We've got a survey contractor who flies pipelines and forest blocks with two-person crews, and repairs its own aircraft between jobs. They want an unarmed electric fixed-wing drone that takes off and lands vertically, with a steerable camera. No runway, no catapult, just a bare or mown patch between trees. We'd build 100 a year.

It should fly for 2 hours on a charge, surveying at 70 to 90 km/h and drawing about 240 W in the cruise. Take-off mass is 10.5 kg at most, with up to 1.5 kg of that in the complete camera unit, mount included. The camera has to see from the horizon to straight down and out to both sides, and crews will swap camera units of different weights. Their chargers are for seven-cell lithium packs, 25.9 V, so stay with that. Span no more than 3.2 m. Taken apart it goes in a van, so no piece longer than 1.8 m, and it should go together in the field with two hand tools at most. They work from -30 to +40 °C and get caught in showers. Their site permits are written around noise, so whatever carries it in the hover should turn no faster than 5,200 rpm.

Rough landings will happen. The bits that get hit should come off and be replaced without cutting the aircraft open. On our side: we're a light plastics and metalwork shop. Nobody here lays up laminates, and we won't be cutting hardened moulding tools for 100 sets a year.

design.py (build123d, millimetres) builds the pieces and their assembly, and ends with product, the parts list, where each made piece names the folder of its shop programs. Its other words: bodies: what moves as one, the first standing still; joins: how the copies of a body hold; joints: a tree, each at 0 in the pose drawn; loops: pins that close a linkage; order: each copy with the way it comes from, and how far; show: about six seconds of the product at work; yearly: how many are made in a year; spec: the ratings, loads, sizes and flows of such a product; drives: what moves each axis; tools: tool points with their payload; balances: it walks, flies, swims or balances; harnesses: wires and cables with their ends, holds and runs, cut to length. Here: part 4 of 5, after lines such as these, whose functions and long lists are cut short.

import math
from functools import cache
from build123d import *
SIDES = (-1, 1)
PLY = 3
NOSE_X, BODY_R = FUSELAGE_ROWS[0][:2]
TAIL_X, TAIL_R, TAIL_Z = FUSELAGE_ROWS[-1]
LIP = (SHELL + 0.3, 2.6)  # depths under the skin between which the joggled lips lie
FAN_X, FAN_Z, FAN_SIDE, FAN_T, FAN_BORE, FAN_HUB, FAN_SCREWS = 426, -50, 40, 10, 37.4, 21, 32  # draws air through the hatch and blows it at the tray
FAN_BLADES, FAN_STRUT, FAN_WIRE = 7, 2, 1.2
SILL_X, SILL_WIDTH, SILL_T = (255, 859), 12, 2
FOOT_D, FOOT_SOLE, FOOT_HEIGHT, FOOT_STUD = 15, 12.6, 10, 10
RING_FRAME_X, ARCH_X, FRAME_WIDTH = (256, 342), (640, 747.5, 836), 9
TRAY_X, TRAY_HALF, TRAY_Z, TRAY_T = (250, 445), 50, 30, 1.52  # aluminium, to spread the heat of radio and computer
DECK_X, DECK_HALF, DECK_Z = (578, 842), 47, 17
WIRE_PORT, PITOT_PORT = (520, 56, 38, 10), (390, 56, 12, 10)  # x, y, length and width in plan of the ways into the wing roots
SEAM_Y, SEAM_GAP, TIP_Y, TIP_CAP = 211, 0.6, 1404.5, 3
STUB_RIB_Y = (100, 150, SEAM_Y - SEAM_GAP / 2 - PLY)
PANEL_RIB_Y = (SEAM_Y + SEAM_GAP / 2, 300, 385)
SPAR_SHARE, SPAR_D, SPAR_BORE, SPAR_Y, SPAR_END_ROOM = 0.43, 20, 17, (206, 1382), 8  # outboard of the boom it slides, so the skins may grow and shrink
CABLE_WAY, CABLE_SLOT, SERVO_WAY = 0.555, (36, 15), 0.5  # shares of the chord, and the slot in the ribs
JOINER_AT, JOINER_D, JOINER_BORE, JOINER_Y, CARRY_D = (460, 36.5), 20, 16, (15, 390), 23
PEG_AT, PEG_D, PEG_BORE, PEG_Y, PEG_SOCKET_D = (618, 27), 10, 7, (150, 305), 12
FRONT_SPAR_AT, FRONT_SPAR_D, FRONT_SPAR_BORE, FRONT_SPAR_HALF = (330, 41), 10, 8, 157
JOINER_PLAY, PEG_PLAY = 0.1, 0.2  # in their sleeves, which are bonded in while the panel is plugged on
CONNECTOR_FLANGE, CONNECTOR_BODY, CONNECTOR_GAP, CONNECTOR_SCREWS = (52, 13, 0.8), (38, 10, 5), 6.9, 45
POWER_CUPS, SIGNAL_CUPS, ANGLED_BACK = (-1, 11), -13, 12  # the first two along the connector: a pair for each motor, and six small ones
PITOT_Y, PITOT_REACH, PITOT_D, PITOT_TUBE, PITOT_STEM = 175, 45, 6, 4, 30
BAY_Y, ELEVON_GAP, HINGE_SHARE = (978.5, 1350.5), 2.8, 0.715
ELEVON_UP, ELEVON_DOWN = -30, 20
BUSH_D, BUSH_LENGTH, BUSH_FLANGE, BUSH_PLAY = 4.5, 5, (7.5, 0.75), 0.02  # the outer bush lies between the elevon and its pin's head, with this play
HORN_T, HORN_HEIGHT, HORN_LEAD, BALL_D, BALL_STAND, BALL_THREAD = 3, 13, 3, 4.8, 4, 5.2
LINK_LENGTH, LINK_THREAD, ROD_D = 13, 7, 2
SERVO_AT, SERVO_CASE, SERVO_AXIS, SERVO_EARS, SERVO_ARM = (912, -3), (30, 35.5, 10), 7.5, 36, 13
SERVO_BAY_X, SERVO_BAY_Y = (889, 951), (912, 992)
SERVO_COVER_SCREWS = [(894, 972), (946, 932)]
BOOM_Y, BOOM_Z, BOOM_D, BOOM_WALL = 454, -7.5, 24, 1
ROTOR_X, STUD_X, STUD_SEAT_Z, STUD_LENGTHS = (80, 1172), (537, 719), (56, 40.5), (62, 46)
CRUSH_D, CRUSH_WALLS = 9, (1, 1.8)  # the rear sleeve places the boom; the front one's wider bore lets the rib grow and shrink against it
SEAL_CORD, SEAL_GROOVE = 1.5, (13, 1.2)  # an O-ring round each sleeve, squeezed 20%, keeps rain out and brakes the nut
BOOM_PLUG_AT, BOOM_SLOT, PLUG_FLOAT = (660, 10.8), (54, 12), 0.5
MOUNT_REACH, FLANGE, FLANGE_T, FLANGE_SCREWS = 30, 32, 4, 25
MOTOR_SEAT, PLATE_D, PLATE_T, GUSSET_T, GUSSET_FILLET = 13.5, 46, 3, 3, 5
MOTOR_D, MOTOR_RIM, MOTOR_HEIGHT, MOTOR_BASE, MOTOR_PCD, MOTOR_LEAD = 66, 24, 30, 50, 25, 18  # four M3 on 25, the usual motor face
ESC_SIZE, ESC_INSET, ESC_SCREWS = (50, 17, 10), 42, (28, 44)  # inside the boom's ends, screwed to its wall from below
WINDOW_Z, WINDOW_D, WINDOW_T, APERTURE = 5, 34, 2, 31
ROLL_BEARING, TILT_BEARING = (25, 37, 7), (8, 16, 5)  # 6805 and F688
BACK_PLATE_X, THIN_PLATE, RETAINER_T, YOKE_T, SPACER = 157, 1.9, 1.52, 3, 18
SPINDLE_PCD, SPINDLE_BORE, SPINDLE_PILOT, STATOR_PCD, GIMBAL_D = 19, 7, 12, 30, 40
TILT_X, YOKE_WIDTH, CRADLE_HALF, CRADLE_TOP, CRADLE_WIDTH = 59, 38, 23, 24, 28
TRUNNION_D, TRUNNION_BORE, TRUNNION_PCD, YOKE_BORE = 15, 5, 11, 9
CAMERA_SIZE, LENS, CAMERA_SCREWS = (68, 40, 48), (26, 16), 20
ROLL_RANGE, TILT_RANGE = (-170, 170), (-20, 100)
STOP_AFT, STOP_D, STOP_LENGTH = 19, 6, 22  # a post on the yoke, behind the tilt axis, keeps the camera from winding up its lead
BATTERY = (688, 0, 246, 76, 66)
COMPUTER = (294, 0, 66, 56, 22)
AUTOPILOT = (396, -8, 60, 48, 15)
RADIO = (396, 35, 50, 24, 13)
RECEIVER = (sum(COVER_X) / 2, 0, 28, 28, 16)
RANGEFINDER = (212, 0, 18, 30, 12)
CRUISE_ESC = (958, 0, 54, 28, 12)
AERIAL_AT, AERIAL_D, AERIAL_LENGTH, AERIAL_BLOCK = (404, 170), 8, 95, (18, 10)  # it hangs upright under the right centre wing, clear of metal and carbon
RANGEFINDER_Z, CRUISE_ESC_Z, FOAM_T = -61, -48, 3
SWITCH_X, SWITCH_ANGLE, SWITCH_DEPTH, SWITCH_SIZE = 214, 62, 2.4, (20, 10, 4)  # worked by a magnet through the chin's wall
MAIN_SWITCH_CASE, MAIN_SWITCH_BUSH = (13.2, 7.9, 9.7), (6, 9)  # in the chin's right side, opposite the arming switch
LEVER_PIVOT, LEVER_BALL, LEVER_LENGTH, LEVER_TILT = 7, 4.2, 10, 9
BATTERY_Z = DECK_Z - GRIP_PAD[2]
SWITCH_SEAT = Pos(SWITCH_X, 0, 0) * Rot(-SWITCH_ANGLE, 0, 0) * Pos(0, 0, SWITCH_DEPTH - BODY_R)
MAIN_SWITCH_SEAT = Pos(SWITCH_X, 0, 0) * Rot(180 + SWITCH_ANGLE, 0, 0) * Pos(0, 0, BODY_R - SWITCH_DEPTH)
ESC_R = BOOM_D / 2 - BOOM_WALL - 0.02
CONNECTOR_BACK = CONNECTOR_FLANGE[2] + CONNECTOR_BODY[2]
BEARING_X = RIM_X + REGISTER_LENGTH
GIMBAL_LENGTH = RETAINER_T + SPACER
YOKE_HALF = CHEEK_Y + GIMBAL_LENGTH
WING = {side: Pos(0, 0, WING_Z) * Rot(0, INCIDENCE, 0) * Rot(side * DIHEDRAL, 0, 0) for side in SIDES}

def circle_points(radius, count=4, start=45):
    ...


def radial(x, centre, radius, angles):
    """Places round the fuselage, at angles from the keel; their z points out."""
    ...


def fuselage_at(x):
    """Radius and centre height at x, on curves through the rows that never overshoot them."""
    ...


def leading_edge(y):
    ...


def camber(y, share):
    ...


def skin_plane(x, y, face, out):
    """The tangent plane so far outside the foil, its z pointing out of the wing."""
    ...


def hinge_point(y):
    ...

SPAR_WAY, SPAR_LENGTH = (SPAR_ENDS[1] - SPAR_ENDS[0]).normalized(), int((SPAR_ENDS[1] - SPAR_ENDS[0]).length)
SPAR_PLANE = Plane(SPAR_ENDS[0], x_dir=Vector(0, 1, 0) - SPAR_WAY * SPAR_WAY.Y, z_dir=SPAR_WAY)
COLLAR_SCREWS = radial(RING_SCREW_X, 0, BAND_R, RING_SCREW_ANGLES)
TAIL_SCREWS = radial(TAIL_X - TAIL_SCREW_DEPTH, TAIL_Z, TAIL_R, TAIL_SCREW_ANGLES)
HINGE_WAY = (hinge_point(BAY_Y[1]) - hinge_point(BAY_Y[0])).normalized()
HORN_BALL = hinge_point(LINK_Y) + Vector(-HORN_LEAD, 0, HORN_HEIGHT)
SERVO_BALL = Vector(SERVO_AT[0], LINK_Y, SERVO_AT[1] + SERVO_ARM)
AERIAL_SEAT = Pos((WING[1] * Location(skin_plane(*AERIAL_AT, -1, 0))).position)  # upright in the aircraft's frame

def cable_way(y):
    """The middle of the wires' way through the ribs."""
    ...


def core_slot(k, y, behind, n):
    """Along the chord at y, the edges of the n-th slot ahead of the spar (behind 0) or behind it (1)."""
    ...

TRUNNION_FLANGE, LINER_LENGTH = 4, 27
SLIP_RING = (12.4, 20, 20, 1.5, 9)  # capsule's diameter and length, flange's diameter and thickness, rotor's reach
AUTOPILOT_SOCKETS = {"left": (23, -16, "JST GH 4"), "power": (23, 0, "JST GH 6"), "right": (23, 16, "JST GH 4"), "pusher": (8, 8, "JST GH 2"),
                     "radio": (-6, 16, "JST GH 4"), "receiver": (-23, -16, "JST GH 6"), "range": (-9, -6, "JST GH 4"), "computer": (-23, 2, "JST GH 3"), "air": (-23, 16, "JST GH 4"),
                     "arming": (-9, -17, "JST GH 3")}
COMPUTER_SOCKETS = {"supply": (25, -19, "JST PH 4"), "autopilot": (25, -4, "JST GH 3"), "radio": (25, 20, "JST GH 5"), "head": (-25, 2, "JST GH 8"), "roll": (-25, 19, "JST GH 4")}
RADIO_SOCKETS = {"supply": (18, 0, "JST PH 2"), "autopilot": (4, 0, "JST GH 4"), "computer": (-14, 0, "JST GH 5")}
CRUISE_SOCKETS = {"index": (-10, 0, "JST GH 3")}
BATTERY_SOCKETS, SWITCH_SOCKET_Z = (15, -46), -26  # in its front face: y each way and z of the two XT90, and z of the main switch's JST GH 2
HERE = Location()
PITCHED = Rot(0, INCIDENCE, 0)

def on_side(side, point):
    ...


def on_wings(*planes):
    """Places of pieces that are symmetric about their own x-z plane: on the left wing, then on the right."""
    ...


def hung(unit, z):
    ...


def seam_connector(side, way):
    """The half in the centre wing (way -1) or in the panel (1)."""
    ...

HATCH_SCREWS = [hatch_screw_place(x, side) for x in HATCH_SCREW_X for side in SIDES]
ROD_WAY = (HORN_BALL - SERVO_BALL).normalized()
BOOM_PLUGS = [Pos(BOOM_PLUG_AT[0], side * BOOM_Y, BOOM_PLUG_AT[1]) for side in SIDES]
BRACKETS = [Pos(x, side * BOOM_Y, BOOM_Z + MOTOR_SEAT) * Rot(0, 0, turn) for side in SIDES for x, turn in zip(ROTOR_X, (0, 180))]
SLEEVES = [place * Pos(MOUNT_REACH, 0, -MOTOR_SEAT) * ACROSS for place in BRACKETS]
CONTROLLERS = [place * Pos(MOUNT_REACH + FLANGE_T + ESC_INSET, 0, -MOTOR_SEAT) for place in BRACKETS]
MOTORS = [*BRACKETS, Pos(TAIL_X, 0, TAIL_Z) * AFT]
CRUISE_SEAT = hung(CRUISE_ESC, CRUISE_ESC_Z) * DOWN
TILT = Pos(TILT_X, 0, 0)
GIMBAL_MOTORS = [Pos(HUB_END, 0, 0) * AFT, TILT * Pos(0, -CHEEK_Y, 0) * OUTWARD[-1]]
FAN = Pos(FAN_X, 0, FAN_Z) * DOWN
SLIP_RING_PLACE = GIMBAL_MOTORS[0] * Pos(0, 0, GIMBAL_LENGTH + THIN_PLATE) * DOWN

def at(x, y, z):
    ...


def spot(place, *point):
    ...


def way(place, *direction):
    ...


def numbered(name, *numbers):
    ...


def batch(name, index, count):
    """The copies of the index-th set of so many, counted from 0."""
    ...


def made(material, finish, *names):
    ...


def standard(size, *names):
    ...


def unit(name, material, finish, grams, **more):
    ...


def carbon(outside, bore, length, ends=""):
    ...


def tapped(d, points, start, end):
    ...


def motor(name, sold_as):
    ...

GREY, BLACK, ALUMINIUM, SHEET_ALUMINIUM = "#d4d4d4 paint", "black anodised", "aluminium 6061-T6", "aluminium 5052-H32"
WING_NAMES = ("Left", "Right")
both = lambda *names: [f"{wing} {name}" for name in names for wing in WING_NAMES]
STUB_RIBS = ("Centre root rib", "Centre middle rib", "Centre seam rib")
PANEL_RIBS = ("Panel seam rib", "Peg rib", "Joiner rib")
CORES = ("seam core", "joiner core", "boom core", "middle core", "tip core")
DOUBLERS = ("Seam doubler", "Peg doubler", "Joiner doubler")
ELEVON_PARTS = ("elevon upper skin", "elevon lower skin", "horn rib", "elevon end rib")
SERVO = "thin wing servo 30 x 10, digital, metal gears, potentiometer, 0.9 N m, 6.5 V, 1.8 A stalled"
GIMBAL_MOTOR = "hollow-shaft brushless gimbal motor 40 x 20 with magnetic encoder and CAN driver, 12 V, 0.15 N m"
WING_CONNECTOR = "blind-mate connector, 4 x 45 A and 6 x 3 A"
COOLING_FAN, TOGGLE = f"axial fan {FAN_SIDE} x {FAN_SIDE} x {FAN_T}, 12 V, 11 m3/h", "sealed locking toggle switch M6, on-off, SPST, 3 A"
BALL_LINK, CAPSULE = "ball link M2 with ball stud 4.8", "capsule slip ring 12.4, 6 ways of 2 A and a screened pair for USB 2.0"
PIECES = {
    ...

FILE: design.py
    **made("PA12", GREY, "Chin shell", "Tail shell", "Top cover", "Head shell", "Lifting knob", *both("tip rib", "horn rib", "elevon end rib", "servo cover", "rod fairing")),
    **made("PA12", "light grey plastic", "Centre frame", "Lock block", "Pitot block", "Aerial block", "Battery key", *both("boom rib", "servo frame")),
    **made("PA12", "black plastic", "Plug seat", "Boom skid"),
    **made("plywood", "plywood", "Ring frame", "Front arch", "Middle arch", "Rear arch", "Battery deck", *STUB_RIBS, *PANEL_RIBS, *DOUBLERS),
    **made(ALUMINIUM, BLACK, "Camera collar", "Nose ring", "Tail plate", "Boom saddle", "Saddle cap", "Skid clamp", "Motor sleeve", "Motor bracket"),
    **made(ALUMINIUM, "anodised aluminium", "Lock tongue", "Roll spindle", "Tilt trunnion", "Front crush sleeve", "Rear crush sleeve", "Stud nut"),
    **made(ALUMINIUM, "dark grey anodised", "Hub plate"),
    **made(SHEET_ALUMINIUM, BLACK, "Avionics tray", "Back plate", "Bearing retainer", "Roll motor plate", "Camera yoke", "Camera cradle"),
    **made("aluminium 7075-T6", BLACK, "Boom"),
    **made("stainless steel 304", "stainless steel", "Pushrod"),
    **made("acrylic", "clear", "Chin window", "Nose window"),
    **made("rubber EPDM", "black rubber", "Battery pad"),
    **made("foam", "dark grey foam", "Foam pad"),
    **made("foam", "light grey foam", *both(*CORES)),
    **made("FR4", "green", "Power board"),
    **standard("ISO7380 M3x6", "Hatch screw", "Head screw", "Board screw"),
    **standard("ISO4762 M3x8", "Motor screw", "Tilt stop screw"),
    **standard("ISO10642 M3x8", "Tail screw"),
    **standard("ISO4762 M3x10", "Sleeve screw", "Computer screw"),
    **standard("ISO4762 M3x12", "Saddle screw", "Skid screw"),
    **standard("ISO4762 M3x30", "Spacer screw"),
    **standard("ISO4762 M2.5x5", "Controller screw"),
    **standard("ISO4762 M2.5x6", "Roll stator screw", "Cradle screw", "Camera screw"),
    **standard("ISO4762 M2.5x8", "Flange screw", "Tilt stator screw"),
    **standard("ISO4762 M2.5x40", "Spindle screw"),
    **standard("ISO4762 M2x5", "Trunnion screw"),
    **standard("ISO10642 M3x14", "Hub screw"),
    **standard("TAPPING 2.2x6.5", "Servo screw", "Servo cover screw", "Plug screw", "Socket screw"),
    **standard("TAPPING 2.9x16", "Fan screw"),
    **standard("ISO10511 M3", "Computer nut"),
    **standard("ISO4032 M2", "Horn nut"),
    **standard("ISO2338 3x16", "Hinge pin"),
    **standard("ISO2338 3x10", "Mount dowel"),
    **standard(f"ROD M5x{STUD_LENGTHS[0]}", "Front stud"),
    **standard(f"ROD M5x{STUD_LENGTHS[1]}", "Rear stud"),
    "Fin screw": {"bought": "ISO7380 M3x8", "finish": "black stainless steel"},
    "Lock screw": {"bought": "ISO10642 M4x12", "finish": "black stainless steel"},
    "Collar screw": {"bought": "ISO10642 M3x8", "finish": "black stainless steel"},
    "Foot insert": {"bought": "INSERT M4x6"},
    "Foot": unit(f"rubber foot with stud {FOOT_D} x {FOOT_HEIGHT}, M4 x {FOOT_STUD}, 9 kg", "rubber", "black rubber", 4.5,
                 threads=[{"male": True, "d": 4, "pitch": 0.7, "from": [0, 0, 0], "to": [0, 0, FOOT_STUD]}]),
    "Headed hinge pin": unit("clevis pin ISO2341 A 3 x 16, ground", "stainless steel", "stainless steel", 1),
    "Hinge bush": unit(f"flanged plain bush 3 x {BUSH_D} x {BUSH_LENGTH}, flange {BUSH_FLANGE[0]}, dry-running bronze", "bronze", "brass", 0.5),
    "Insert": {"bought": "INSERT M3x4"},
    "Head insert": {"bought": "INSERT M3x4"},
    "Roll bearing outer ring": {"bought": "BEARING 6805"},
    "Roll bearing inner ring": {"bought": "BEARING 6805"},
    "Tilt bearing outer ring": unit("flanged ball bearing F688, 8 x 16 x 5", "bearing steel", "ground steel", 3),
    "Tilt bearing inner ring": unit("flanged ball bearing F688, 8 x 16 x 5", "bearing steel", "ground steel", 1.4),
    "Spacer": unit(f"aluminium spacer 6 x 3.2 x {SPACER}", "aluminium", "aluminium", 1),
    "Tilt stop": unit(f"round aluminium standoff {STOP_D} x {STOP_LENGTH}, tapped M3", "aluminium", "aluminium", 1.4, threads=tapped(3, [(0, 0)], 0, STOP_LENGTH)),
    "Stud seal": {"bought": f"ORING {CRUSH_D}x{SEAL_CORD}"},
    "Yoke bush": unit(f"flanged nylon bush {YOKE_BORE} x 6.5", "PA6", "white plastic", 0.2),
    "Trunnion bush": unit(f"nylon liner tube {TRUNNION_BORE}, {LINER_LENGTH} long", "PA6", "white plastic", 0.2),
    **{name: unit(f"carbon fibre strip {SILL_WIDTH} x {SILL_T}, {SILL_X[1] - SILL_X[0]} long", "carbon fibre", "black plastic", 22) for name in both("sill")},
    "Carry-through tube": carbon(CARRY_D, JOINER_D + JOINER_PLAY, 2 * SEAM_Y - 2, ", joiner sleeve with chamfered mouths"),
    "Front spar": carbon(FRONT_SPAR_D, FRONT_SPAR_BORE, 2 * FRONT_SPAR_HALF),
    "Peg socket": carbon(PEG_SOCKET_D, PEG_D + PEG_PLAY, SEAM_Y - PEG_Y[0] + 3, ", joiner sleeve with chamfered mouths"),
    "Main spar": carbon(SPAR_D, SPAR_BORE, SPAR_LENGTH, ", one end mitred"),
    "Joiner": carbon(JOINER_D, JOINER_BORE, JOINER_Y[1] - JOINER_Y[0], ", ground, one end tapered"),
    "Peg": carbon(PEG_D, PEG_BORE, PEG_Y[1] - PEG_Y[0], ", ground, one end tapered"),
    **motor("Lift motor", "brushless outrunner motor 6012, 340 KV, 25.9 V, 45 A, shaft 4"),
    **motor("Pusher motor", "brushless outrunner motor 6012, 280 KV, 25.9 V, 40 A, shaft 4, with Hall index sensor"),
    "Lift propeller CCW": unit("carbon propeller 17.3 x 6 inch, counter-clockwise", "carbon fibre", "black plastic", 32),
    "Lift propeller CW": unit("carbon propeller 17.3 x 6 inch, clockwise", "carbon fibre", "black plastic", 32),
    "Pusher propeller": unit("carbon pusher propeller 17.3 x 12 inch", "carbon fibre", "black plastic", 36),
    "Lift controller": unit("brushless speed controller for tube arms, 50 A, 8S, with input capacitor and opto-isolated pulse input", "aluminium", "black anodised", 24,
                            threads=tapped(2.5, [(x, 0) for x in ESC_SCREWS], -ESC_R, 5 - ESC_R)),
    "Cruise controller": unit("brushless speed controller 60 A, 8S, with input capacitor, opto-isolated pulse input and propeller parking", "aluminium", "blue anodised", 48),
    "Servo case": unit(SERVO, "aluminium", "red anodised", 26),
    "Servo arm": unit(SERVO, "aluminium", "black anodised", 2, threads=tapped(2, [(SERVO_ARM, 0)], ELEVON_GAP + HORN_T, ELEVON_GAP)),
    "Ball stud": unit(BALL_LINK, "stainless steel", "stainless steel", 0.7, threads=[{"male": True, "d": 2, "pitch": 0.4, "from": [0, 0, -BALL_STAND], "to": [0, 0, -BALL_STAND - BALL_THREAD]}]),
    "Ball link": unit(BALL_LINK, "PA6", "black plastic", 0.3, threads=[{"male": False, "d": ROD_D, "pitch": 0.4, "from": [LINK_LENGTH, 0, 0], "to": [LINK_LENGTH - LINK_THREAD, 0, 0]}]),
    "Wing socket": unit(f"{WING_CONNECTOR}, socket", "PBT-GF30", "yellow plastic", 13),
    "Wing plug": unit(f"{WING_CONNECTOR}, plug", "PBT-GF30", "yellow plastic", 12),
    "Boom socket": unit(f"{WING_CONNECTOR}, angled socket", "PBT-GF30", "black plastic", 16),
    "Boom plug": unit(f"{WING_CONNECTOR}, plug with float bushes, {PLUG_FLOAT} each way", "PBT-GF30", "black plastic", 12),
    "Pitot": unit("pitot probe 6 mm with airspeed sensor, 5 V, I2C", "aluminium", "dark grey anodised", 8),
    "Front window": unit(f"glass window {WINDOW_D} x {WINDOW_T}", "glass", "clear", 4.5),
    "Gimbal motor stator": unit(GIMBAL_MOTOR, "aluminium", "gold anodised", 42, threads=tapped(2.5, circle_points(STATOR_PCD / 2, 4, 0), GIMBAL_LENGTH, GIMBAL_LENGTH - 6)),
    "Gimbal motor rotor": unit(GIMBAL_MOTOR, "aluminium", "black anodised", 28, threads=tapped(2.5, circle_points(SPINDLE_PCD / 2), 0, 5)),
    "Slip ring case": unit(CAPSULE, "PC", "black plastic", 6),
    "Slip ring rotor": unit(CAPSULE, "PC", "black plastic", 3),
    "Camera": unit("daylight zoom survey camera module with inertial sensor, 12 V 5 W", "aluminium", "black anodised", 190,
                   threads=tapped(2.5, circle_points(CAMERA_SCREWS / 2, 2, 90), CRADLE_TOP, CRADLE_TOP - 6)),
    "Battery": unit("lithium-ion battery pack 7S 25.9 V 21 Ah, 544 Wh, with protection, fuses, thermistor, soft-start output switch with remote input, and two XT90 outlets", "lithium cells", "blue plastic", 2650),
    "Battery strap": unit("hook-and-loop cinch strap 20 x 350", "fabric", "black fabric", 8),
    "Image computer": unit("image computer with storage, 12 V 10 W", "aluminium", "black anodised", 110),
    "Autopilot": unit("autopilot with inertial sensors and barometer, 5 V 2.5 W", "PC-ABS", "dark grey plastic", 45),
    "Radio": unit("telemetry and video radio, 12 V 6 W", "aluminium", "aluminium", 35),
    "Aerial": unit(f"flexible sleeve dipole aerial 2.4 GHz, {AERIAL_LENGTH} long, with coax lead", "TPE", "black plastic", 7),
    "Fan frame": unit(COOLING_FAN, "PBT-GF30", "black plastic", 9.9),
    "Fan rotor": unit(COOLING_FAN, "PBT-GF30", "dark grey plastic", 6.8),
    "Main switch lever": unit(TOGGLE, "brass", "chrome", 0.6),
    "Main switch case": unit(TOGGLE, "brass", "chrome", 3.5, threads=[{"male": True, "d": MAIN_SWITCH_BUSH[0], "pitch": 0.75, "from": [0, 0, 0], "to": [0, 0, MAIN_SWITCH_BUSH[1]]}]),
    "Main switch nut": unit("panel nut M6 x 0.75", "brass", "chrome", 0.5, threads=[{"male": False, "d": MAIN_SWITCH_BUSH[0], "pitch": 0.75, "from": [0, 0, 0], "to": [0, 0, 2]}]),
    "Satellite receiver": unit("GNSS receiver with patch aerial and compass, 5 V", "ABS", "white plastic", 20),
    "Arming switch": unit("solid-state magnetic arming switch, latching, 5 V", "ABS", "red plastic", 3),
    "Rangefinder": unit("lidar rangefinder for landing, 5 V", "ABS", "black plastic", 9),
}

# ---------------------------------------------------------------- what moves

ROTOR_NAMES = ("left front rotor", "left rear rotor", "right front rotor", "right rear rotor", "pusher")
PROPELLER_COPIES = ("Lift propeller CW-1", "Lift propeller CCW-1", "Lift propeller CCW-2", "Lift propeller CW-2", "Pusher propeller-1")
motor_part = lambda k, part: f"Lift motor {part}-{k + 1}" if k < 4 else f"Pusher motor {part}-1"

BODIES = {"airframe": ["Fuselage shell-1"],
          "camera head": ["Head shell-1", "Chin window-1", "Nose window-1", "Front window-1", "Back plate-1", "Camera yoke-1", "Roll spindle-1", "Gimbal motor rotor-1", "Gimbal motor stator-2",
                          "Slip ring rotor-1", "Yoke bush-1", "Tilt stop-1", "Tilt stop screw-1", "Tilt bearing outer ring-1", *batch("Roll bearing inner ring", 0, 2),
                          *(copy for name in ("Spindle screw", "Head insert", "Head screw", "Tilt stator screw") for copy in batch(name, 0, 4))],
          "camera": ["Camera-1", "Camera cradle-1", "Gimbal motor rotor-2", "Tilt trunnion-1", "Trunnion bush-1", "Tilt bearing inner ring-1",
                     *batch("Trunnion screw", 0, 2), *batch("Cradle screw", 0, 4), *batch("Camera screw", 0, 2)]}
JOINTS = [{"name": "camera roll", "type": "hinge", "on": "airframe", "moves": "camera head", "at": at(BEARING_X + ROLL_BEARING[2], 0, 0), "axis": [1, 0, 0], "range": ROLL_RANGE},
          {"name": "camera tilt", "type": "hinge", "on": "camera head", "moves": "camera", "at": at(TILT_X, 0, 0), "axis": [0, -1, 0], "range": TILT_RANGE}]
DRIVES = [{"joint": joint["name"], "by": [f"Gimbal motor stator-{n}", f"Gimbal motor rotor-{n}"], "rated": 0.1, "peak": 0.15, "speed": 90} for n, joint in enumerate(JOINTS, 1)]
LOOPS = []
BODIES |= {"fan": ["Fan rotor-1"], "switch lever": ["Main switch lever-1"]}
JOINTS += [{"name": "fan", "type": "hinge", "on": "airframe", "moves": "fan", "at": spot(FAN), "axis": way(FAN)},
           {"name": "main switch", "type": "hinge", "on": "airframe", "moves": "switch lever", "at": spot(MAIN_SWITCH_SEAT, 0, 0, LEVER_PIVOT), "axis": way(MAIN_SWITCH_SEAT, 0, -1, 0),
            "range": [0, 2 * LEVER_TILT], "holds_by": ["Main switch case-1", "Main switch lever-1"]}]
for k, name in enumerate(ROTOR_NAMES):
    BODIES[name] = [motor_part(k, "bell"), motor_part(k, "hub"), PROPELLER_COPIES[k], f"Hub plate-{k + 1}", *batch("Hub screw", k, 2)]
    JOINTS.append({"name": name, "type": "hinge", "on": "airframe", "moves": name, "at": spot(MOTORS[k], 0, 0, MOTOR_RIM / 2), "axis": way(MOTORS[k])})
    DRIVES.append({"joint": name, "by": [motor_part(k, "windings"), motor_part(k, "bell")], "rated": 0.8, "peak": 1.2, "speed": 6 * (7000 if k < 4 else 6200)})
for k, (side, wing) in enumerate(zip(SIDES, ("left", "right"))):
    on_wing = lambda point: spot(WING[side], *on_side(side, point))
    BODIES[f"{wing} servo arm"] = [f"Servo arm-{k + 1}", f"Ball stud-{2 * k + 1}"]
    BODIES[f"{wing} pushrod"] = [f"Pushrod-{k + 1}", *batch("Ball link", k, 2)]
    BODIES[f"{wing} elevon"] = [*(f"{WING_NAMES[k]} {name}-1" for name in ELEVON_PARTS), f"Elevon spar-{k + 1}", f"Ball stud-{2 * k + 2}", f"Horn nut-{k + 1}", f"Hinge pin-{k + 1}", f"Headed hinge pin-{k + 1}"]
    JOINTS += [{"name": f"{wing} elevon", "type": "hinge", "on": "airframe", "moves": f"{wing} elevon", "at": on_wing(hinge_point(sum(BAY_Y) / 2)),
                "axis": way(WING[side], *on_side(side, HINGE_WAY) * side), "range": [ELEVON_UP, ELEVON_DOWN]},
               {"name": f"{wing} servo", "type": "hinge", "on": "airframe", "moves": f"{wing} servo arm", "at": on_wing(Vector(SERVO_AT[0], BAY_Y[0], SERVO_AT[1])), "axis": way(WING[side], 0, 1, 0)},
               {"name": f"{wing} ball link", "type": "ball", "on": f"{wing} servo arm", "moves": f"{wing} pushrod", "at": on_wing(SERVO_BALL), "axis": way(WING[side], 0, 1, 0)}]
    LOOPS.append({"between": [f"{wing} pushrod", f"{wing} elevon"], "type": "ball", "at": on_wing(HORN_BALL), "axis": way(WING[side], 0, 1, 0)})
    DRIVES.append({"joint": f"{wing} elevon", "by": [f"Servo case-{k + 1}", f"Servo arm-{k + 1}"], "rated": 0.3, "peak": 0.8, "speed": 400})

# ---------------------------------------------------------------- what holds

# "glue" is epoxy in the structure, and locking compound on threads and bearing seats. Top cover, cruise controller, slip ring and small avionics are
# bedded in silicone or mounting tape (heat-conducting under the radio), and are cut free for a change; that too is listed as "glue"
# Every screw in a metal thread has a locking patch or medium thread locker, which is not listed screw by screw
# The inserts are knurled and melted in
# The battery's straps close by hook and loop
glued = lambda piece, *others: [[piece, other, "glue"] for other in others]
ARCHES = ("Front arch-1", "Middle arch-1", "Rear arch-1")
INSERT_HOSTS = ["Chin shell-1"] * 2 + ["Centre frame-1"] * 2 + ["Tail shell-1"] * 2 + ["Centre frame-1"] * 4 + ["Left tip rib-1"] * 2 + ["Right tip rib-1"] * 2
JOINS = [*glued("Fuselage shell-1", "Chin shell-1", "Tail shell-1", "Centre frame-1", "Top cover-1", "Ring frame-1", "Ring frame-2", "Nose ring-1", "Front spar-1", *ARCHES),
         *(join for name in both("sill-1") for join in glued(name, "Fuselage shell-1", "Centre frame-1")),
         *glued("Nose ring-1", "Chin shell-1"), *glued("Tail shell-1", "Cruise controller-1"), *glued("Chin shell-1", "Rangefinder-1", "Arming switch-1"),
         *glued("Avionics tray-1", "Ring frame-1", "Ring frame-2", "Foam pad-1", "Radio-1", "Satellite receiver-1"), *glued("Foam pad-1", "Autopilot-1"),
         *glued("Battery deck-1", *ARCHES, "Battery pad-1", "Battery pad-2"), *glued("Battery-1", "Battery key-1"), *glued("Carry-through tube-1", "Centre frame-1"),
         *glued("Pitot block-1", "Pitot-1", "Right centre wing upper skin-1", "Right centre wing lower skin-1"), *glued("Aerial block-1", "Aerial-1", "Right centre wing lower skin-1"),
         *glued("Head shell-1", "Chin window-1", "Nose window-1", "Front window-1"), *glued("Nose window-1", "Chin window-1", "Front window-1"),
         *glued("Slip ring case-1", "Roll motor plate-1"), *glued("Slip ring rotor-1", "Roll spindle-1"),
         *glued("Tilt trunnion-1", "Tilt bearing inner ring-1", "Trunnion bush-1"), *glued("Camera yoke-1", "Tilt bearing outer ring-1", "Yoke bush-1"),
         *(join for strap in batch("Battery strap", 0, 2) for join in ([strap, "Battery-1", "tie"], [strap, "Battery deck-1", "glue"])),
         *([f"Insert-{n}", host, "press"] for n, host in enumerate(INSERT_HOSTS, 1)), *([insert, "Head shell-1", "press"] for insert in batch("Head insert", 0, 4)),
         *([f"Foot insert-{n}", host, "press"] for n, host in enumerate(("Chin shell-1", "Boom skid-1", "Boom skid-2"), 1)),
         *([f"Mount dowel-{n}", f"Motor sleeve-{n}", "press"] for n in range(1, 5))]
for n, wing in enumerate(WING_NAMES, 1):
    stub_ribs, ribs = [f"{name}-{n}" for name in STUB_RIBS], [f"{name}-{n}" for name in PANEL_RIBS]
    boom_rib, servo_frame, cores = f"{wing} boom rib-1", f"{wing} servo frame-1", [f"{wing} {name}-1" for name in CORES]
    for name, doubled in zip(DOUBLERS, ribs):
        JOINS += glued(f"{name}-{n}", doubled, f"Main spar-{n}", f"Joiner-{n}")
    for name, saddle in zip(("Front stud", "Rear stud"), batch("Boom saddle", n - 1, 2)):
        JOINS += glued(f"{name}-{n}", saddle)  # stud-locking compound
    for face in ("upper", "lower"):
        JOINS += glued(f"{wing} centre wing {face} skin-1", *stub_ribs, "Fuselage shell-1")
        JOINS += glued(f"{wing} wing {face} skin-1", *ribs, *cores, boom_rib, servo_frame, f"{wing} tip rib-1", f"Cove web-{n}")
        JOINS += glued(f"{wing} elevon {face} skin-1", f"{wing} horn rib-1", f"{wing} elevon end rib-1", f"Elevon spar-{n}")
    JOINS += [*glued("Carry-through tube-1", *stub_ribs), *glued("Front spar-1", *stub_ribs[:2]), *glued(f"Peg socket-{n}", *stub_ribs[1:]),
              *glued(stub_ribs[2], f"Lock block-{2 * n - 1}", f"Wing socket-{n}"), *glued(ribs[0], f"Lock block-{2 * n}", f"Wing plug-{n}"),
              *glued(f"Main spar-{n}", *ribs, boom_rib), *glued(f"Hinge pin-{n}", f"{wing} horn rib-1"), *glued(f"Headed hinge pin-{n}", f"{wing} elevon end rib-1"),
              *glued(f"Hinge bush-{2 * n - 1}", servo_frame), *glued(f"Hinge bush-{2 * n}", f"{wing} tip rib-1"),
              *glued(f"Joiner-{n}", *ribs[:3]), *glued(f"Peg-{n}", *ribs[:2]), *glued(boom_rib, f"Front crush sleeve-{n}", f"Rear crush sleeve-{n}"),
              *glued(f"{wing} wing upper skin-1", f"{wing} wing lower skin-1", f"{wing} rod fairing-1", f"Lifting knob-{n}"),
              *glued(f"{wing} centre wing upper skin-1", f"{wing} centre wing lower skin-1"),
              *glued(f"{wing} elevon upper skin-1", f"{wing} elevon lower skin-1"),  # the trailing edge closes the elevon's torsion box
              *glued(f"Pushrod-{n}", *batch("Ball link", n - 1, 2)),  # locks the threads once the length is set
              *glued(f"Boom-{n}", f"Plug seat-{n}"), [f"Boom skid-{n}", f"Boom-{n}", "clamp"],
              *([clamp, f"Boom-{n}", "clamp"] for name in ("Motor sleeve", "Boom saddle") for clamp in batch(name, n - 1, 2))]

# ---------------------------------------------------------------- order of assembly

ABOVE, BELOW, AHEAD, BEHIND, PORT, STARBOARD = [0, 0, 1], [0, 0, -1], [-1, 0, 0], [1, 0, 0], [0, -1, 0], [0, 1, 0]


def put(names, direction=None, travel=40):
    step = {"put": [names] if isinstance(names, str) else list(names)}
    return {**step, "from": direction, "travel": travel} if direction else step


def group(name, *steps):
    return {"group": name, "steps": list(steps)}


def panel_steps(k):
    side, wing, n = SIDES[k], WING_NAMES[k], k + 1
    up, down, outboard = way(WING[side]), way(WING[side], 0, 0, -1), way(WING[side], 0, side, 0)
    spar, hinge = way(on_wings(SPAR_PLANE)[k]), way(WING[side], *on_side(side, HINGE_WAY))
    ribs = [f"{name}-{n}" for name in PANEL_RIBS]
    return [group(f"{wing} hardpoint", put(f"{wing} boom rib-1"), put([f"Front crush sleeve-{n}", f"Rear crush sleeve-{n}"], ABOVE, 60),
                  put(f"Boom socket-{n}", BELOW), put(batch("Socket screw", k, 2), BELOW)),
            group(f"{wing} tip", put(f"{wing} tip rib-1"), put(f"Hinge bush-{2 * n}", [-v for v in hinge]), put(batch("Insert", 5 + k, 2), outboard)),
            group(f"{wing} elevon", put(f"{wing} elevon lower skin-1"), *(put(name, up) for name in (f"{wing} horn rib-1", f"{wing} elevon end rib-1", f"Elevon spar-{n}", f"{wing} elevon upper skin-1")),
                  put(f"Hinge pin-{n}", [-v for v in hinge])),
            group(f"{wing} pushrod", put(f"Pushrod-{n}"),
                  *(put([f"Ball link-{m}", f"Ball stud-{m}"], way(WING[side], *on_side(side, ROD_WAY) * end)) for m, end in zip((2 * n - 1, 2 * n), SIDES))),
            group(f"{wing} panel", put(f"Main spar-{n}"),
                  *(put(name, spar, SPAR_LENGTH) for name in (ribs[1], f"Peg doubler-{n}", ribs[2], f"Joiner doubler-{n}", f"@{wing} hardpoint", f"{wing} servo frame-1")),
                  *(put(name, [-v for v in spar]) for name in (f"Seam doubler-{n}", ribs[0])), put([f"Joiner-{n}", f"Peg-{n}"], [0, -side, 0], 220),
                  {"put": [f"Wing plug-{n}"], "path": [[0, 8 * side, 0], [0, 0, 50]]}, put(f"Lock block-{2 * n}", up),
                  put([f"Servo case-{n}", f"Servo arm-{n}"], down), put(batch("Servo screw", k, 2), down),
                  put(f"Hinge bush-{2 * n - 1}", hinge), put(f"@{wing} elevon", hinge), put(f"@{wing} tip", spar, 60), put(f"Headed hinge pin-{n}", hinge, 80),
                  put(f"@{wing} pushrod", outboard, 6),  # the ball studs are screwed in first, and the links snapped onto them
                  put(f"Horn nut-{n}", way(WING[side], 0, -side, 0), 20),
                  put([f"{wing} {name}-1" for name in CORES], down, 60), put(f"{wing} wing upper skin-1", up, 60), put(f"Cove web-{n}", down),
                  put(f"{wing} wing lower skin-1", down, 60), put(f"{wing} rod fairing-1", up), put(f"Lifting knob-{n}", up),
                  put(f"{wing} servo cover-1", down),
                  *(put(name, way(on_wings(skin_plane(*xy, -1, 0))[k])) for name, xy in zip(batch("Servo cover screw", k, 2), SERVO_COVER_SCREWS)),
                  put(f"Fin-{n}", outboard), put(batch("Fin screw", k, 2), outboard))]


def motor_steps(k):
    return [put([motor_part(k, part) for part in ("base", "windings", "bell", "hub")], way(MOTORS[k])), put(batch("Motor screw", k, 4), way(MOTORS[k], 0, 0, -1))]


def boom_steps(k):
    n, mounts, steps = k + 1, [], []
    for m in (2 * k, 2 * k + 1):
        out = way(BRACKETS[m], -1, 0, 0)
        mounts.append(group(f"motor mount {m + 1}", put(f"Motor sleeve-{m + 1}"), put(f"Mount dowel-{m + 1}", out), put(f"Motor bracket-{m + 1}", out),
                            put(batch("Flange screw", m, 4), way(SLEEVES[m]), 80), *motor_steps(m)))
        steps += [put(f"@motor mount {m + 1}", out, 80), put(batch("Sleeve screw", m, 2), way(SLEEVES[m], -1, 0, 0))]
    return [*mounts,
            group(f"{WING_NAMES[k]} boom", put(f"Boom-{n}"), put(f"Plug seat-{n}", ABOVE),
                  put(f"Lift controller-{2 * n - 1}", AHEAD, 110), put(f"Lift controller-{2 * n}", BEHIND, 110), put(batch("Controller screw", k, 4), BELOW),
                  put(f"Boom plug-{n}", ABOVE), put(batch("Plug screw", k, 2), ABOVE),  # the leads are fished out through the slot, and soldered before the plug is seated
                  put(batch("Boom saddle", k, 2), ABOVE), put(batch("Saddle cap", k, 2), BELOW), put(batch("Saddle screw", k, 4), BELOW),
                  put([f"Front stud-{n}", f"Rear stud-{n}"], ABOVE), put(f"Boom skid-{n}", BELOW),
                  put(batch("Skid clamp", k, 2), ABOVE), put(batch("Skid screw", k, 4), BELOW), put(f"Foot insert-{n + 1}", BELOW), put(f"Foot-{n + 1}", BELOW), *steps)]


def stub_steps(k):
    side, n = SIDES[k], k + 1
    return [*(put(f"{name}-{n}", [0, side, 0], 140) for name in STUB_RIBS), put(f"Peg socket-{n}", [0, side, 0], 80),
            {"put": [f"Wing socket-{n}"], "path": [[0, -8 * side, 0], [0, 0, 50]]}, put(f"Lock block-{2 * n - 1}", way(WING[side])),
            put(f"{WING_NAMES[k]} centre wing lower skin-1", way(WING[side], 0, side, -1), 60)]


ORDER = [
    *panel_steps(0), *panel_steps(1), *boom_steps(0), *boom_steps(1),
    group("head shell", put("Head shell-1"), put(batch("Head insert", 0, 4), BEHIND), put("Front window-1", AHEAD), put("Chin window-1", BELOW), put("Nose window-1", AHEAD)),
    group("camera head", put("Camera collar-1"), *(put([f"Roll bearing outer ring-{n}", f"Roll bearing inner ring-{n}"], BEHIND) for n in (1, 2)),
          put("Bearing retainer-1", BEHIND), put("Roll spindle-1", AHEAD, 60), put("Back plate-1", AHEAD), put("Camera yoke-1", AHEAD), put("Yoke bush-1", AHEAD),
          put(["Gimbal motor rotor-1", "Gimbal motor stator-1"], BEHIND), put(batch("Spindle screw", 0, 4), AHEAD),
          put(batch("Spacer", 0, 4), BEHIND), put("Roll motor plate-1", BEHIND), put(batch("Spacer screw", 0, 4), BEHIND), put(batch("Roll stator screw", 0, 4), BEHIND),
          put(["Slip ring case-1", "Slip ring rotor-1"], BEHIND), put("Tilt stop-1", PORT), put("Tilt stop screw-1", STARBOARD),
          put(["Gimbal motor rotor-2", "Gimbal motor stator-2"], AHEAD, 50), put(batch("Tilt stator screw", 0, 4), PORT),
          put("Camera cradle-1", ABOVE), put(batch("Cradle screw", 0, 4), STARBOARD, 15), put("Tilt trunnion-1", STARBOARD), put(batch("Trunnion screw", 0, 2), PORT, 15),
          put(["Tilt bearing outer ring-1", "Tilt bearing inner ring-1"], STARBOARD), put("Trunnion bush-1", STARBOARD), put("Camera-1", BELOW, 60), put(batch("Camera screw", 0, 2), ABOVE),
          put("@head shell", AHEAD, 180), put(batch("Head screw", 0, 4), BEHIND)),
    group("avionics", put("Avionics tray-1"), put("Ring frame-2", AHEAD, 110), put("Ring frame-1", AHEAD), put("Image computer-1", BELOW),
          put(batch("Computer screw", 0, 4), BELOW), put(batch("Computer nut", 0, 4), ABOVE), put("Foam pad-1", BELOW), put(["Autopilot-1", "Radio-1"], BELOW),
          put("Satellite receiver-1", ABOVE)),
    group("centre frame", put("Centre frame-1"), *(put(f"Insert-{n}", way(HATCH_SCREWS[n - 1])) for n in (3, 4)), put(numbered("Insert", 7, 8, 9, 10), BELOW),
          put("Power board-1", BELOW, 120), put(batch("Board screw", 0, 4), BELOW), put(["Fan frame-1", "Fan rotor-1"], BELOW), put(batch("Fan screw", 0, 4), BELOW)),
    group("chin", put("Chin shell-1"), *(put(f"Insert-{n}", way(HATCH_SCREWS[n - 1])) for n in (1, 2)), put("Rangefinder-1", ABOVE), put("Arming switch-1", way(SWITCH_SEAT)),
          put(["Main switch case-1", "Main switch lever-1"], way(MAIN_SWITCH_SEAT, 0, 0, -1)), put("Main switch nut-1", way(MAIN_SWITCH_SEAT)), put("Foot insert-1", BELOW), put("Foot-1", BELOW)),
    group("tail", put("Tail shell-1"), *(put(f"Insert-{n}", way(HATCH_SCREWS[n - 1])) for n in (5, 6)), put("Cruise controller-1", ABOVE)),
    group("battery", put("Battery-1"), put("Battery key-1", ABOVE)),
    group("pusher drive", put("Tail plate-1"), *motor_steps(4)),
    group("battery deck", put("Battery deck-1"), put(batch("Battery pad", 0, 2), BELOW)),
    put("Fuselage shell-1"), *({"put": [name], "path": [[0, -10 * side, 0], [0, 0, -40]]} for name, side in zip(both("sill-1"), SIDES)),
    *(put(name, AHEAD, 700) for name in ARCHES[::-1]), put("@centre frame", AHEAD, 420),
    put("@avionics", AHEAD, 300), put("@chin", AHEAD, 90), put("Nose ring-1", AHEAD), put("@tail", BELOW), put("@pusher drive", BEHIND),
    *(put(f"Tail screw-{n}", way(place)) for n, place in enumerate(TAIL_SCREWS, 1)), put("@battery deck", BELOW, 90),
    put(["Carry-through tube-1", "Front spar-1"], STARBOARD, 300), *stub_steps(0), *stub_steps(1), put("Pitot block-1", way(WING[1])), put("Pitot-1", way(WING[1], -1, 0, 0)),
    put("Aerial block-1", ABOVE), put("Aerial-1", BELOW),
    *(put(f"{wing} centre wing upper skin-1", way(WING[side]), 60) for side, wing in zip(SIDES, WING_NAMES)), put("Top cover-1", ABOVE),
    put("@camera head", AHEAD, 60), *(put(f"Collar screw-{n}", way(place)) for n, place in enumerate(COLLAR_SCREWS, 1)),
    *(step for n, (side, wing) in enumerate(zip(SIDES, WING_NAMES), 1) for step in (
        put(f"Lock tongue-{n}", [0, side, 0]), put(f"Lock screw-{2 * n - 1}", way(PITCHED)), put(f"@{wing} panel", [0, side, 0], 220), put(f"Lock screw-{2 * n}", way(PITCHED)),
        put(f"@{wing} boom", BELOW, 80), put(batch("Stud seal", n - 1, 2), ABOVE), put(batch("Stud nut", n - 1, 2), ABOVE))),
    put("@battery", BELOW, 100), {"put": batch("Battery strap", 0, 2), "in_place": "threaded"}, put("Belly hatch-1", BELOW, 80),
    *(put(f"Hatch screw-{n}", way(place)) for n, place in enumerate(HATCH_SCREWS, 1)),
    *(put(names, way(MOTORS[k])) for k in range(5) for names in (PROPELLER_COPIES[k], f"Hub plate-{k + 1}", batch("Hub screw", k, 2))),
]


# ---------------------------------------------------------------- wiring
# Rails   25.9 V  battery (fused, two XT90 outlets) > power board's shunts > for each motor a 40 A fuse, an XT60 and a pair of wires and contacts of its own:
#                 each lift motor 16 A in the hover (43 A for seconds), pusher 10 A in the cruise and 20 A in the climb (37 A for seconds)
#         12 V    three fused 2 A converters: image computer and camera (1.25 A); roll and tilt motors (0.6 A); radio and fan (0.6 A)
#         6.5 V   a fused 2 A converter for each elevon servo (1.8 A stalled)
#         5 V     a fused 2 A converter > autopilot, which feeds satellite receiver, pitot, rangefinder and arming switch
# Drives  lift motors: three phases from a controller in the boom's end; its supply and pulse come through the wing's and the boom's connectors
#         pusher motor: three phases from the cruise controller in the tail; supply from the power board, pulse from the autopilot;
#         by the motor's index sensor the controller parks the blades level, clear of the ground, for take-off and landing
#         the five controllers' pulse inputs are opto-isolated, so that no motor current returns through the autopilot's ground
#         servos: supply from the power board and pulse from the autopilot, through the wing's connector; each has its own potentiometer
#         camera roll and tilt: driver and encoder in each motor, on the image computer's CAN bus
# Stop    the main switch in the chin opens the battery's output switch, and so cuts all drives without the autopilot; its closed contact means off.
#         With the power on, the autopilot sends no motor pulses until the arming switch is set from outside; the radio link disarms it too.
#         The motors brake electrically. The fan runs whenever the power is on.


def end(copy, by, place, point, out, row=(0, 1, 0), **more):
    return {"on": copy, "by": by, "at": spot(place, *point), "out": way(place, *out), "row": way(place, *row), **more}


def socket(copy, name):
    body, z, sockets = {"Autopilot-1": (AUTOPILOT, TRAY_Z - FOAM_T, AUTOPILOT_SOCKETS), "Image computer-1": (COMPUTER, TRAY_Z, COMPUTER_SOCKETS), "Radio-1": (RADIO, TRAY_Z, RADIO_SOCKETS)}[copy]
    x, y, plug = sockets[name]
    return end(copy, plug, hung(body, z), (x, y, -body[4]), BELOW, keyed="labelled, and cut to length")


def on_board(reference, **more):
    return {"board": "Power board-1", "ref": reference, **more}


def stuck(by, copy, point, direction):
    return {"by": by, "on": copy, "at": point, "along": direction}


COLOURS = {"GND": "black", "U": "blue", "V": "yellow", "W": "orange", "SCL": "yellow", "SDA": "green", "CAN H": "yellow", "CAN L": "green", "RX>TX": "green", "VSENSE": "yellow"}


def wires(start, finish, size, nets, amps, first=1):
    """Pin for pin, beginning at the start's pin first. Supply wires and phases carry the amps."""
    plus = lambda net: net.startswith(("+", "VB"))
    return [[net, f"{start}.{first + k}", f"{finish}.{k + 1}", f"{size} {'red' if plus(net) else COLOURS.get(net, 'white')}", amps if plus(net) or net in ("GND", *PHASES) else 0.01]
            for k, net in enumerate(nets)]


def lead(name, after, start, finish, via, size, nets, amps, cover=None, **holds):
    """A harness of one run."""
    return {"name": name, "after": after, "ends": {"a": start, "b": finish}, "holds": holds, "wires": wires("a", "b", size, nets, amps),
            "runs": [{"via": ["a", *via, "b"], **({"cover": cover} if cover else {})}]}


LIFT_AMPS, PHASE_AMPS, PUSHER_AMPS, SERVO_AMPS, PHASES = 16, 22, 20, 1.8, ("U", "V", "W")
HEAVY, MEDIUM, LIGHT, SIGNAL, FINE = "AWG10 silicone", "AWG14 silicone", "AWG22 PTFE", "AWG26 PTFE", "AWG28 PTFE"
SERIAL, I2C, CAN, TWELVE, RADIO_RAIL = ("TX>RX", "RX>TX"), ("SCL", "SDA"), ("+12V_GIMBAL", "GND", "CAN H", "CAN L"), ("+12V", "GND"), ("+12V_RADIO", "GND")
MOTOR_RAILS = [("GND", f"VBUS_{n}") for n in range(1, 6)]  # in the order of an XT60's pins
SERVO_RAILS = [(f"+6V5_{wing.upper()}", "GND") for wing in WING_NAMES]


def video_pair(start, finish, first, last):
    """The video's screened pair, from the start's pin first on, to the finish's pin last on."""
    return {"kind": "2x0.05 screened twisted pair robot cable", "d": 1.3, "from": start, "to": finish,
            "cores": [[net, str(first + k), str(last + k), colour, 0.01] for k, (net, colour) in enumerate((("D+", "green"), ("D-", "white")))]}

def wing_harnesses(k):
    side, wing, n = SIDES[k], WING_NAMES[k], k + 1
    out = lambda x, y, z: at(x, side * y, z)
    slot = lambda y, drop=0, aft=0: spot(WING[side], *on_side(side, cable_way(y + PLY / 2) + Vector(aft, 0, -drop)))
    cups = lambda name, half, x, pitch: end(f"{name}-{n}", "solder", seam_connector(side, half), (x, 0, -CONNECTOR_BACK), BELOW, BEHIND, pitch=pitch)
    angled = lambda x, pitch: end(f"Boom socket-{n}", "solder", BOOM_PLUGS[k], (x, -side * CONNECTOR_BODY[1] / 2, CONNECTOR_GAP + 8), (0, -side, 0), BEHIND, pitch=pitch)
    outboard, swept, stub, panel = [0, side, 0], [0.44, 0.9 * side, 0], f"{wing} centre wing lower skin-1", f"{wing} wing upper skin-1"
    in_root_rib = lambda drop, aft: stuck("glue", f"Centre root rib-{n}", slot(STUB_RIB_Y[0], drop, aft), outboard)
    in_ribs = lambda drop, aft: {PANEL_RIBS[m].split()[0]: stuck("glue", f"{PANEL_RIBS[m]}-{n}", slot(PANEL_RIB_Y[m], drop, aft), swept) for m in (1, 2)}
    on_web = lambda y: stuck("glue", f"{wing} middle core-1", spot(WING[side], core_slot(3, y, 1, 0)[0] + 1.5, side * y, cable_way(y).Z), swept)
    pulses, servo_nets = (f"{wing} front pulse", "GND", f"{wing} rear pulse"), (f"{wing} servo pulse", *SERVO_RAILS[k])
    supplies, over_ribs = [], [95, "Peg", 100, "Joiner"]
    for m, (name, x, aft) in enumerate(zip(("front", "rear"), POWER_CUPS, (0, 10)), 2 * k):
        supplies += [lead(f"{wing} centre {name} supply", stub, on_board(f"J{3 + m}", keyed="any XT60 will do"), cups("Wing socket", -1, x, 6),
                          [140 - aft, out(WIRE_PORT[0] + aft, 45, -14), out(WIRE_PORT[0] + aft, 54, 10), out(WIRE_PORT[0] + aft, 58, 32), "rib", 105, slot(STUB_RIB_Y[1], 0, aft)],
                          MEDIUM, MOTOR_RAILS[m], LIFT_AMPS, rib=in_root_rib(4.3, aft)),
                     lead(f"{wing} panel {name} supply", panel, cups("Wing plug", 1, x, 6), angled(x, 6), [*over_ribs, 80], MEDIUM, MOTOR_RAILS[m], LIFT_AMPS, **in_ribs(4.3, aft))]
    return [*supplies,
            {"name": f"{wing} centre signals", "after": stub,
             "ends": {"autopilot": socket("Autopilot-1", wing.lower()), "board": on_board(f"J{8 + k}", keyed="either will do"), "socket": cups("Wing socket", -1, SIGNAL_CUPS, 1.6)},
             "holds": {"hoop": stuck("glue", "Centre frame-1", out(JOINER_AT[0], BODY_R - LIP[0] - FRAME_WIDTH - 2, 0), BEHIND),
                       "fork": {"at": out(494, 56, 10), "along": [0.7, 0, 0.7]}, "rib": in_root_rib(5.4, -10)},
             "runs": [{"via": ["autopilot", 80, out(430, 32, -10), "hoop", 38, "fork"], "cover": "braid"}, {"via": ["board", 60, out(478, 42, -2), "fork"], "cover": "twisted"},
                      {"via": ["fork", 85, out(508, 56, 33), out(514, 80, 37), "rib", 105, slot(STUB_RIB_Y[1], 0, -10), "socket"], "cover": "braid"}],
             "wires": wires("autopilot", "socket", SIGNAL, (*pulses, servo_nets[0]), 0.01) + wires("socket", "board", LIGHT, SERVO_RAILS[k], SERVO_AMPS, 5)},
            {"name": f"{wing} panel signals", "after": panel,
             "ends": {"root": cups("Wing plug", 1, SIGNAL_CUPS, 1.6), "boom": angled(SIGNAL_CUPS, 2.5),
                      "servo": end(f"Servo case-{n}", "JST XA 3", WING[side], (SERVO_AT[0], side * (BAY_Y[0] - SERVO_CASE[1]), SERVO_AT[1]), (0, -side, 0), BEHIND, fitted_in_place=True)},
             "holds": {**in_ribs(5.8, -10), "inner": on_web(510), "second": on_web(620), "third": on_web(730), "outer": on_web(840)},
             "runs": [["root", *over_ribs, 75, "boom"],
                      {"via": ["Joiner", 138, spot(WING[side], *on_side(side, camber(BOOM_Y, SERVO_WAY))), "inner", 126, "second", 126, "third", 126, "outer", 145, slot(SERVO_BAY_Y[0]), "servo"], "cover": "twisted"}],
             "wires": wires("root", "boom", SIGNAL, pulses, 0.01) + wires("root", "servo", LIGHT, servo_nets, SERVO_AMPS, 4)}]


def boom_harnesses(k):
    wing, n, y = WING_NAMES[k], k + 1, SIDES[k] * BOOM_Y
    controller = lambda m, point, out, pitch: end(f"Lift controller-{m + 1}", "lead", CONTROLLERS[m], point, out, pitch=pitch)
    cups = lambda x, pitch: end(f"Boom plug-{n}", "solder", BOOM_PLUGS[k], (x, 0, -CONNECTOR_BACK), BELOW, BEHIND, pitch=pitch)
    inlet = lambda m, across, apart: controller(2 * k + m, (ESC_SIZE[0], across * (1 - 2 * m), -4.5), BEHIND, apart)
    inside = lambda m, across, z: [at(BOOM_PLUG_AT[0] + SIDES[m] * x, y + across, BOOM_Z + z) for x in (45, 220)]
    fitted = f"Lift controller-{2 * n}"
    return [*(lead(f"{ROTOR_NAMES[2 * k + m].capitalize()} supply", fitted, cups(x, 6), inlet(m, -3, 3.8), [(475, 395)[m], *inside(m, -3, -3)], MEDIUM, MOTOR_RAILS[2 * k + m], LIFT_AMPS)
              for m, x in enumerate(POWER_CUPS)),
            {"name": f"{wing} boom signals", "after": fitted, "ends": {"plug": cups(SIGNAL_CUPS, 2.5), "front": inlet(0, 5, 1.3), "rear": inlet(1, 5, 1.3)},
             "runs": [["plug", 460, *inside(0, 5, 2), "front"], ["plug", 420, at(BOOM_PLUG_AT[0] + 5, y + 7, BOOM_Z), *inside(1, 5, 2), "rear"]],
             "wires": wires("plug", "front", SIGNAL, (f"{wing} front pulse", "GND"), 0.01) + wires("plug", "rear", SIGNAL, ("GND", f"{wing} rear pulse"), 0.01, 2)},
            *(lead(f"{ROTOR_NAMES[m].capitalize()} phases", f"@motor mount {m + 1}", controller(m, (0, 0, -4.5), AHEAD, 3.8),
                   end(f"Lift motor base-{m + 1}", "solder", MOTORS[m], (MOTOR_LEAD - 1, 0, 0), BELOW, pitch=3.8), [70, spot(BRACKETS[m], MOUNT_REACH, 0, -MOTOR_SEAT - 1)], MEDIUM, PHASES, PHASE_AMPS)
              for m in (2 * k, 2 * k + 1))]


ARCH_SLOTS = [at(x + PLY / 2, 0, (DECK_Z + sum(fuselage_at(x + PLY))) / 2 - 5.3) for x in ARCH_X]
CRUISE = hung(CRUISE_ESC, CRUISE_ESC_Z + CRUISE_ESC[4] / 2)
CAMERA_PLUG = (BACK_PLATE_X - YOKE_T - 2.6, 24, 0)
AUTO, IMAGE = "Autopilot-1", "Image computer-1"

HARNESSES = [
    *({"name": f"{wing} battery lead", "after": "@centre frame",
       "ends": {"a": on_board(f"J{n}"),
                "b": end("Battery-1", "XT90", hung(BATTERY, BATTERY_Z), (-BATTERY[2] / 2, side * BATTERY_SOCKETS[0], BATTERY_SOCKETS[1]), AHEAD, PORT, keyed="either outlet will do")},
       "runs": [["a", 150, at(535, side * 20, -8), at(502, side * 20, -28), "b"]],  # long enough to plug in before the battery is seated, in any of its places
       "wires": [["VBAT", "a.1", "b.2", f"{HEAVY} red", 2 * LIFT_AMPS], ["GND", "a.2", "b.1", f"{HEAVY} black", 2 * LIFT_AMPS]]}  # an XT90's pin 1 is minus, its pin 2 plus
      for n, (side, wing) in enumerate(zip(SIDES, WING_NAMES), 1)),
    *wing_harnesses(0), *wing_harnesses(1), *boom_harnesses(0), *boom_harnesses(1),
    {"name": "Pusher supply", "after": "@tail",
     "ends": {"board": on_board("J7", keyed="any XT60 will do"), "autopilot": socket(AUTO, "pusher"), "supply": end("Cruise controller-1", "lead", CRUISE, (-CRUISE_ESC[2] / 2, -3, 0), AHEAD, pitch=5),
              "pulse": end("Cruise controller-1", "lead", CRUISE, (-CRUISE_ESC[2] / 2, 8, 0), AHEAD)},
     "holds": {"deck": {**stuck("glue", "Battery deck-1", at(DECK_X[0] + 5, 0, DECK_Z + PLY + 4.2), BEHIND), "after": "@battery deck"},
               **{name: stuck("glue", arch, slot, BEHIND) for name, arch, slot in zip(("front", "middle", "rear"), ARCHES, ARCH_SLOTS)}},
     "runs": [["board", 120, at(538, 18, -4), at(541, 0, 10), at(556, 0, 20), "deck", 65, "front", 115, "middle", 95, "rear", 148, at(905, -3, 22), "supply"],
              ["autopilot", 222, at(425, 0, -16), at(520, 0, -6), at(555, 0, 6), "deck"], ["rear", 148, at(905, 8, 22), "pulse"]],
     "wires": wires("board", "supply", MEDIUM, MOTOR_RAILS[4], PUSHER_AMPS) + wires("autopilot", "pulse", SIGNAL, ("Pusher pulse", "GND"), 0.01)},
    lead("Pusher phases", "@tail", end("Cruise controller-1", "bullet", CRUISE, (CRUISE_ESC[2] / 2, 0, 0), BEHIND, pitch=7),
         end("Pusher motor base-1", "lead", MOTORS[4], (MOTOR_LEAD + 2, 0, 0), BELOW, pitch=3.7), [130, at(1035, -16, TAIL_Z + 8)], MEDIUM, PHASES, PUSHER_AMPS),
    lead("Pusher index lead", "@tail", end("Cruise controller-1", CRUISE_SOCKETS["index"][2], CRUISE_SEAT, (*CRUISE_SOCKETS["index"][:2], -CRUISE_ESC[4]), BELOW),
         end("Pusher motor base-1", "lead", MOTORS[4], (0, MOTOR_BASE / 2 - 1, 0), BELOW), [195, at(968, 6, -10), at(1030, 22, TAIL_Z)], FINE, ("+5V index", "Index", "GND"), 0.01, "twisted"),
    lead("Arming lead", "@chin", socket(AUTO, "arming"), end("Arming switch-1", "lead", SWITCH_SEAT, (SWITCH_SIZE[0] / 2, 0, SWITCH_SIZE[2] / 2), BEHIND),
         [160, at(368, -30, -20), "frame", 35], FINE, ("+5V", "Arm", "GND"), 0.01, "twisted",
         frame=stuck("glue", "Ring frame-1", spot(SWITCH_SEAT, RING_FRAME_X[0] + PLY / 2 - SWITCH_X, 0, FRAME_WIDTH + LIP[0] - SWITCH_DEPTH - 0.7), AHEAD)),
    lead("Autopilot supply", "@avionics", on_board("J10"), socket(AUTO, "power"), [95, at(465, 0, -4), at(435, -6, -6)], SIGNAL, ("+5V", "+5V", "ISENSE", "VSENSE", "GND", "GND"), 0.5),
    lead("Radio supply", "@avionics", on_board("J12", keyed="either will do"), socket("Radio-1", "supply"), [100, at(460, 24, -2), at(430, 32, -4)], SIGNAL, RADIO_RAIL, 0.5, "twisted"),
    lead("Fan lead", "Fan frame-1", on_board("J13", keyed="either will do"), end("Fan frame-1", "lead", FAN, (0, -FAN_SIDE / 2 - 2, FAN_WIRE / 2), PORT, BEHIND),
         [85, at(480, 24, -20), "hoop", 50], SIGNAL, RADIO_RAIL, 0.1, "twisted", hoop=stuck("glue", "Centre frame-1", spot(radial(JOINER_AT[0], 0, BODY_R - LIP[0] - FRAME_WIDTH - 1, [45])[0]), AHEAD)),
    lead("Computer supply", "@avionics", on_board("J11"), socket(IMAGE, "supply"),
         [100, at(474, -24, 6), at(450, -40, 16), "tray", 130, at(375, -46, 24), at(338, -32, -8)], "AWG24 PTFE", TWELVE + CAN[:2], 1.25, "twisted",
         tray=stuck("tape", "Avionics tray-1", at(415, -43, TRAY_Z - 1.6), AHEAD)),
    lead("Telemetry lead", "Radio-1", socket(AUTO, "radio"), socket("Radio-1", "autopilot"), [60, at(397, 21, -8)], FINE, (*SERIAL, "RTS", "GND"), 0.01),
    lead("Autopilot link", "Radio-1", socket(AUTO, "computer"), socket(IMAGE, "autopilot"), [75, at(346, -5, -12)], FINE, (*SERIAL, "GND"), 0.01, "twisted"),
    {**lead("Video lead", "Radio-1", socket(IMAGE, "radio"), socket("Radio-1", "computer"), [90, at(350, 28, -10)], FINE, (*SERIAL, "GND"), 0.01, "twisted"), "cables": [video_pair("a", "b", 4, 4)]},
    lead("Receiver lead", "Satellite receiver-1", socket(AUTO, "receiver"), end("Satellite receiver-1", "lead", hung(RECEIVER, TRAY_Z + TRAY_T), (-9, -RECEIVER[3] / 2, 8), PORT, BEHIND),
         [85, at(364, -30, -4), at(RECEIVER[0] - 11, -36, 14), at(RECEIVER[0] - 11, -35, TRAY_Z)], FINE, ("+5V", *SERIAL, *I2C, "GND"), 0.1, "braid"),
    lead("Rangefinder lead", "@chin", socket(AUTO, "range"), end("Rangefinder-1", "lead", hung(RANGEFINDER, RANGEFINDER_Z), (RANGEFINDER[2] / 2, 0, 5), BEHIND),
         [165, at(365, -12, -22), "frame", 38], FINE, ("+5V", *SERIAL, "GND"), 0.1, "twisted",
         frame=stuck("glue", "Ring frame-1", at(RING_FRAME_X[0] + PLY / 2, 0, FRAME_WIDTH + LIP[0] - BODY_R - 0.5), AHEAD)),
    lead("Pitot lead", "Pitot-1", {**socket(AUTO, "air"), "fitted_in_place": True}, end("Pitot-1", "lead", WING[1], (leading_edge(PITOT_Y) + PITOT_STEM, PITOT_Y, 0), BEHIND),
         [255, at(376, 26, -16), at(388, 50, 6), at(PITOT_PORT[0], 53, 30), at(PITOT_PORT[0], 70, 37), *(spot(WING[1], *camber(y, share)) for y, share in zip(STUB_RIB_Y, (0.3, 0.2)))],
         FINE, ("+5V", *I2C, "GND"), 0.02, "twisted"),
    {"name": "Aerial lead", "after": "Aerial-1", "holds": {"rib": stuck("glue", "Centre root rib-2", spot(WING[1], *camber(STUB_RIB_Y[0] + PLY / 2, 0.3) + Vector(14.8, 0, 0)), STARBOARD)},
     "runs": [["radio", 74, at(402, 55, 26), at(PITOT_PORT[0] + 3, 56, 36), at(PITOT_PORT[0] + 3, 75, 40), "rib", 88, spot(WING[1], *camber(STUB_RIB_Y[1], 0.3) + Vector(0, 0, 6)), "aerial"]],
     "ends": {"radio": end("Radio-1", "U.FL", hung(RADIO, TRAY_Z), (10, RADIO[3] / 2, -9), STARBOARD, ABOVE, exit=AHEAD), "aerial": end("Aerial-1", "lead", AERIAL_SEAT, (0, 0, AERIAL_BLOCK[1]), ABOVE)},
     "cables": [{"kind": "coax", "d": 1.13, "from": "radio", "to": "aerial", "amps": 0.1}]},
    lead("Main switch lead", "@chin", end("Main switch case-1", "solder", MAIN_SWITCH_SEAT, (0, 0, -MAIN_SWITCH_CASE[2]), BELOW, BEHIND, pitch=4.7),
         end("Battery-1", "JST GH 2", hung(BATTERY, BATTERY_Z), (-BATTERY[2] / 2, 0, SWITCH_SOCKET_Z), AHEAD),
         [55, "front", 90, "middle", 125, "hoop", 220, at(505, 30, -48), at(490, 0, -40), at(530, 0, -16)], FINE, ("Off", "Off return"), 0.01, "twisted",
         **{name: stuck("glue", frame, spot(radial(x, 0, BODY_R - LIP[0] - width - 0.9, [SWITCH_ANGLE])[0]), BEHIND) for name, frame, x, width in (
             ("front", "Ring frame-1", RING_FRAME_X[0] + PLY / 2, FRAME_WIDTH - 2), ("middle", "Ring frame-2", RING_FRAME_X[1] + PLY / 2, FRAME_WIDTH - 2), ("hoop", "Centre frame-1", JOINER_AT[0], FRAME_WIDTH))}),
    {**lead("Head supply", "Collar screw-4", socket(IMAGE, "head"), end("Slip ring case-1", "lead", SLIP_RING_PLACE, (0, 0, -SLIP_RING[3]), BELOW), [105, at(254, 1, -14)], FINE, CAN + TWELVE, 0.5, "twisted"),
     "cables": [video_pair("a", "b", 7, 7)]},
    lead("Roll motor lead", "Collar screw-4", socket(IMAGE, "roll"), end("Gimbal motor stator-1", "lead", GIMBAL_MOTORS[0], (GIMBAL_D / 2, 0, GIMBAL_LENGTH - 3), BEHIND),
         [114, at(255, 14, -26), at(218, 2, -42)], FINE, CAN, 0.3, "twisted"),
    {"name": "Head", "after": "Camera screw-1",
     "ends": {"ring": end("Slip ring rotor-1", "lead", SLIP_RING_PLACE, (0, 0, SLIP_RING[1] + SLIP_RING[4]), ABOVE, pitch=0.6),
              "motor": end("Gimbal motor stator-2", "solder", TILT, (GIMBAL_D / 2, 3 - YOKE_HALF, 0), BEHIND, ABOVE, pitch=1.3),
              "camera": end("Camera yoke-1", "JST GH 4", HERE, CAMERA_PLUG, PORT, ABOVE, mates="Camera lead.a", fitted_in_place=True)},
     "holds": {"fork": {"at": at(BACK_PLATE_X - 6, 0, 0), "along": AHEAD}},
     "runs": [{"via": ["ring", 32, "fork"], "cover": "sleeve"}, {"via": ["fork", 92, at(TILT_X + 70, -20, 0), at(TILT_X + 50, -38, 0), "motor"], "cover": "twisted"},
              ["fork", 24, at(BACK_PLATE_X - 13, 7, 0), "camera"]],
     "wires": wires("ring", "motor", FINE, CAN, 0.3) + wires("ring", "camera", FINE, TWELVE, 0.5, 5), "cables": [video_pair("ring", "camera", 7, 3)]},
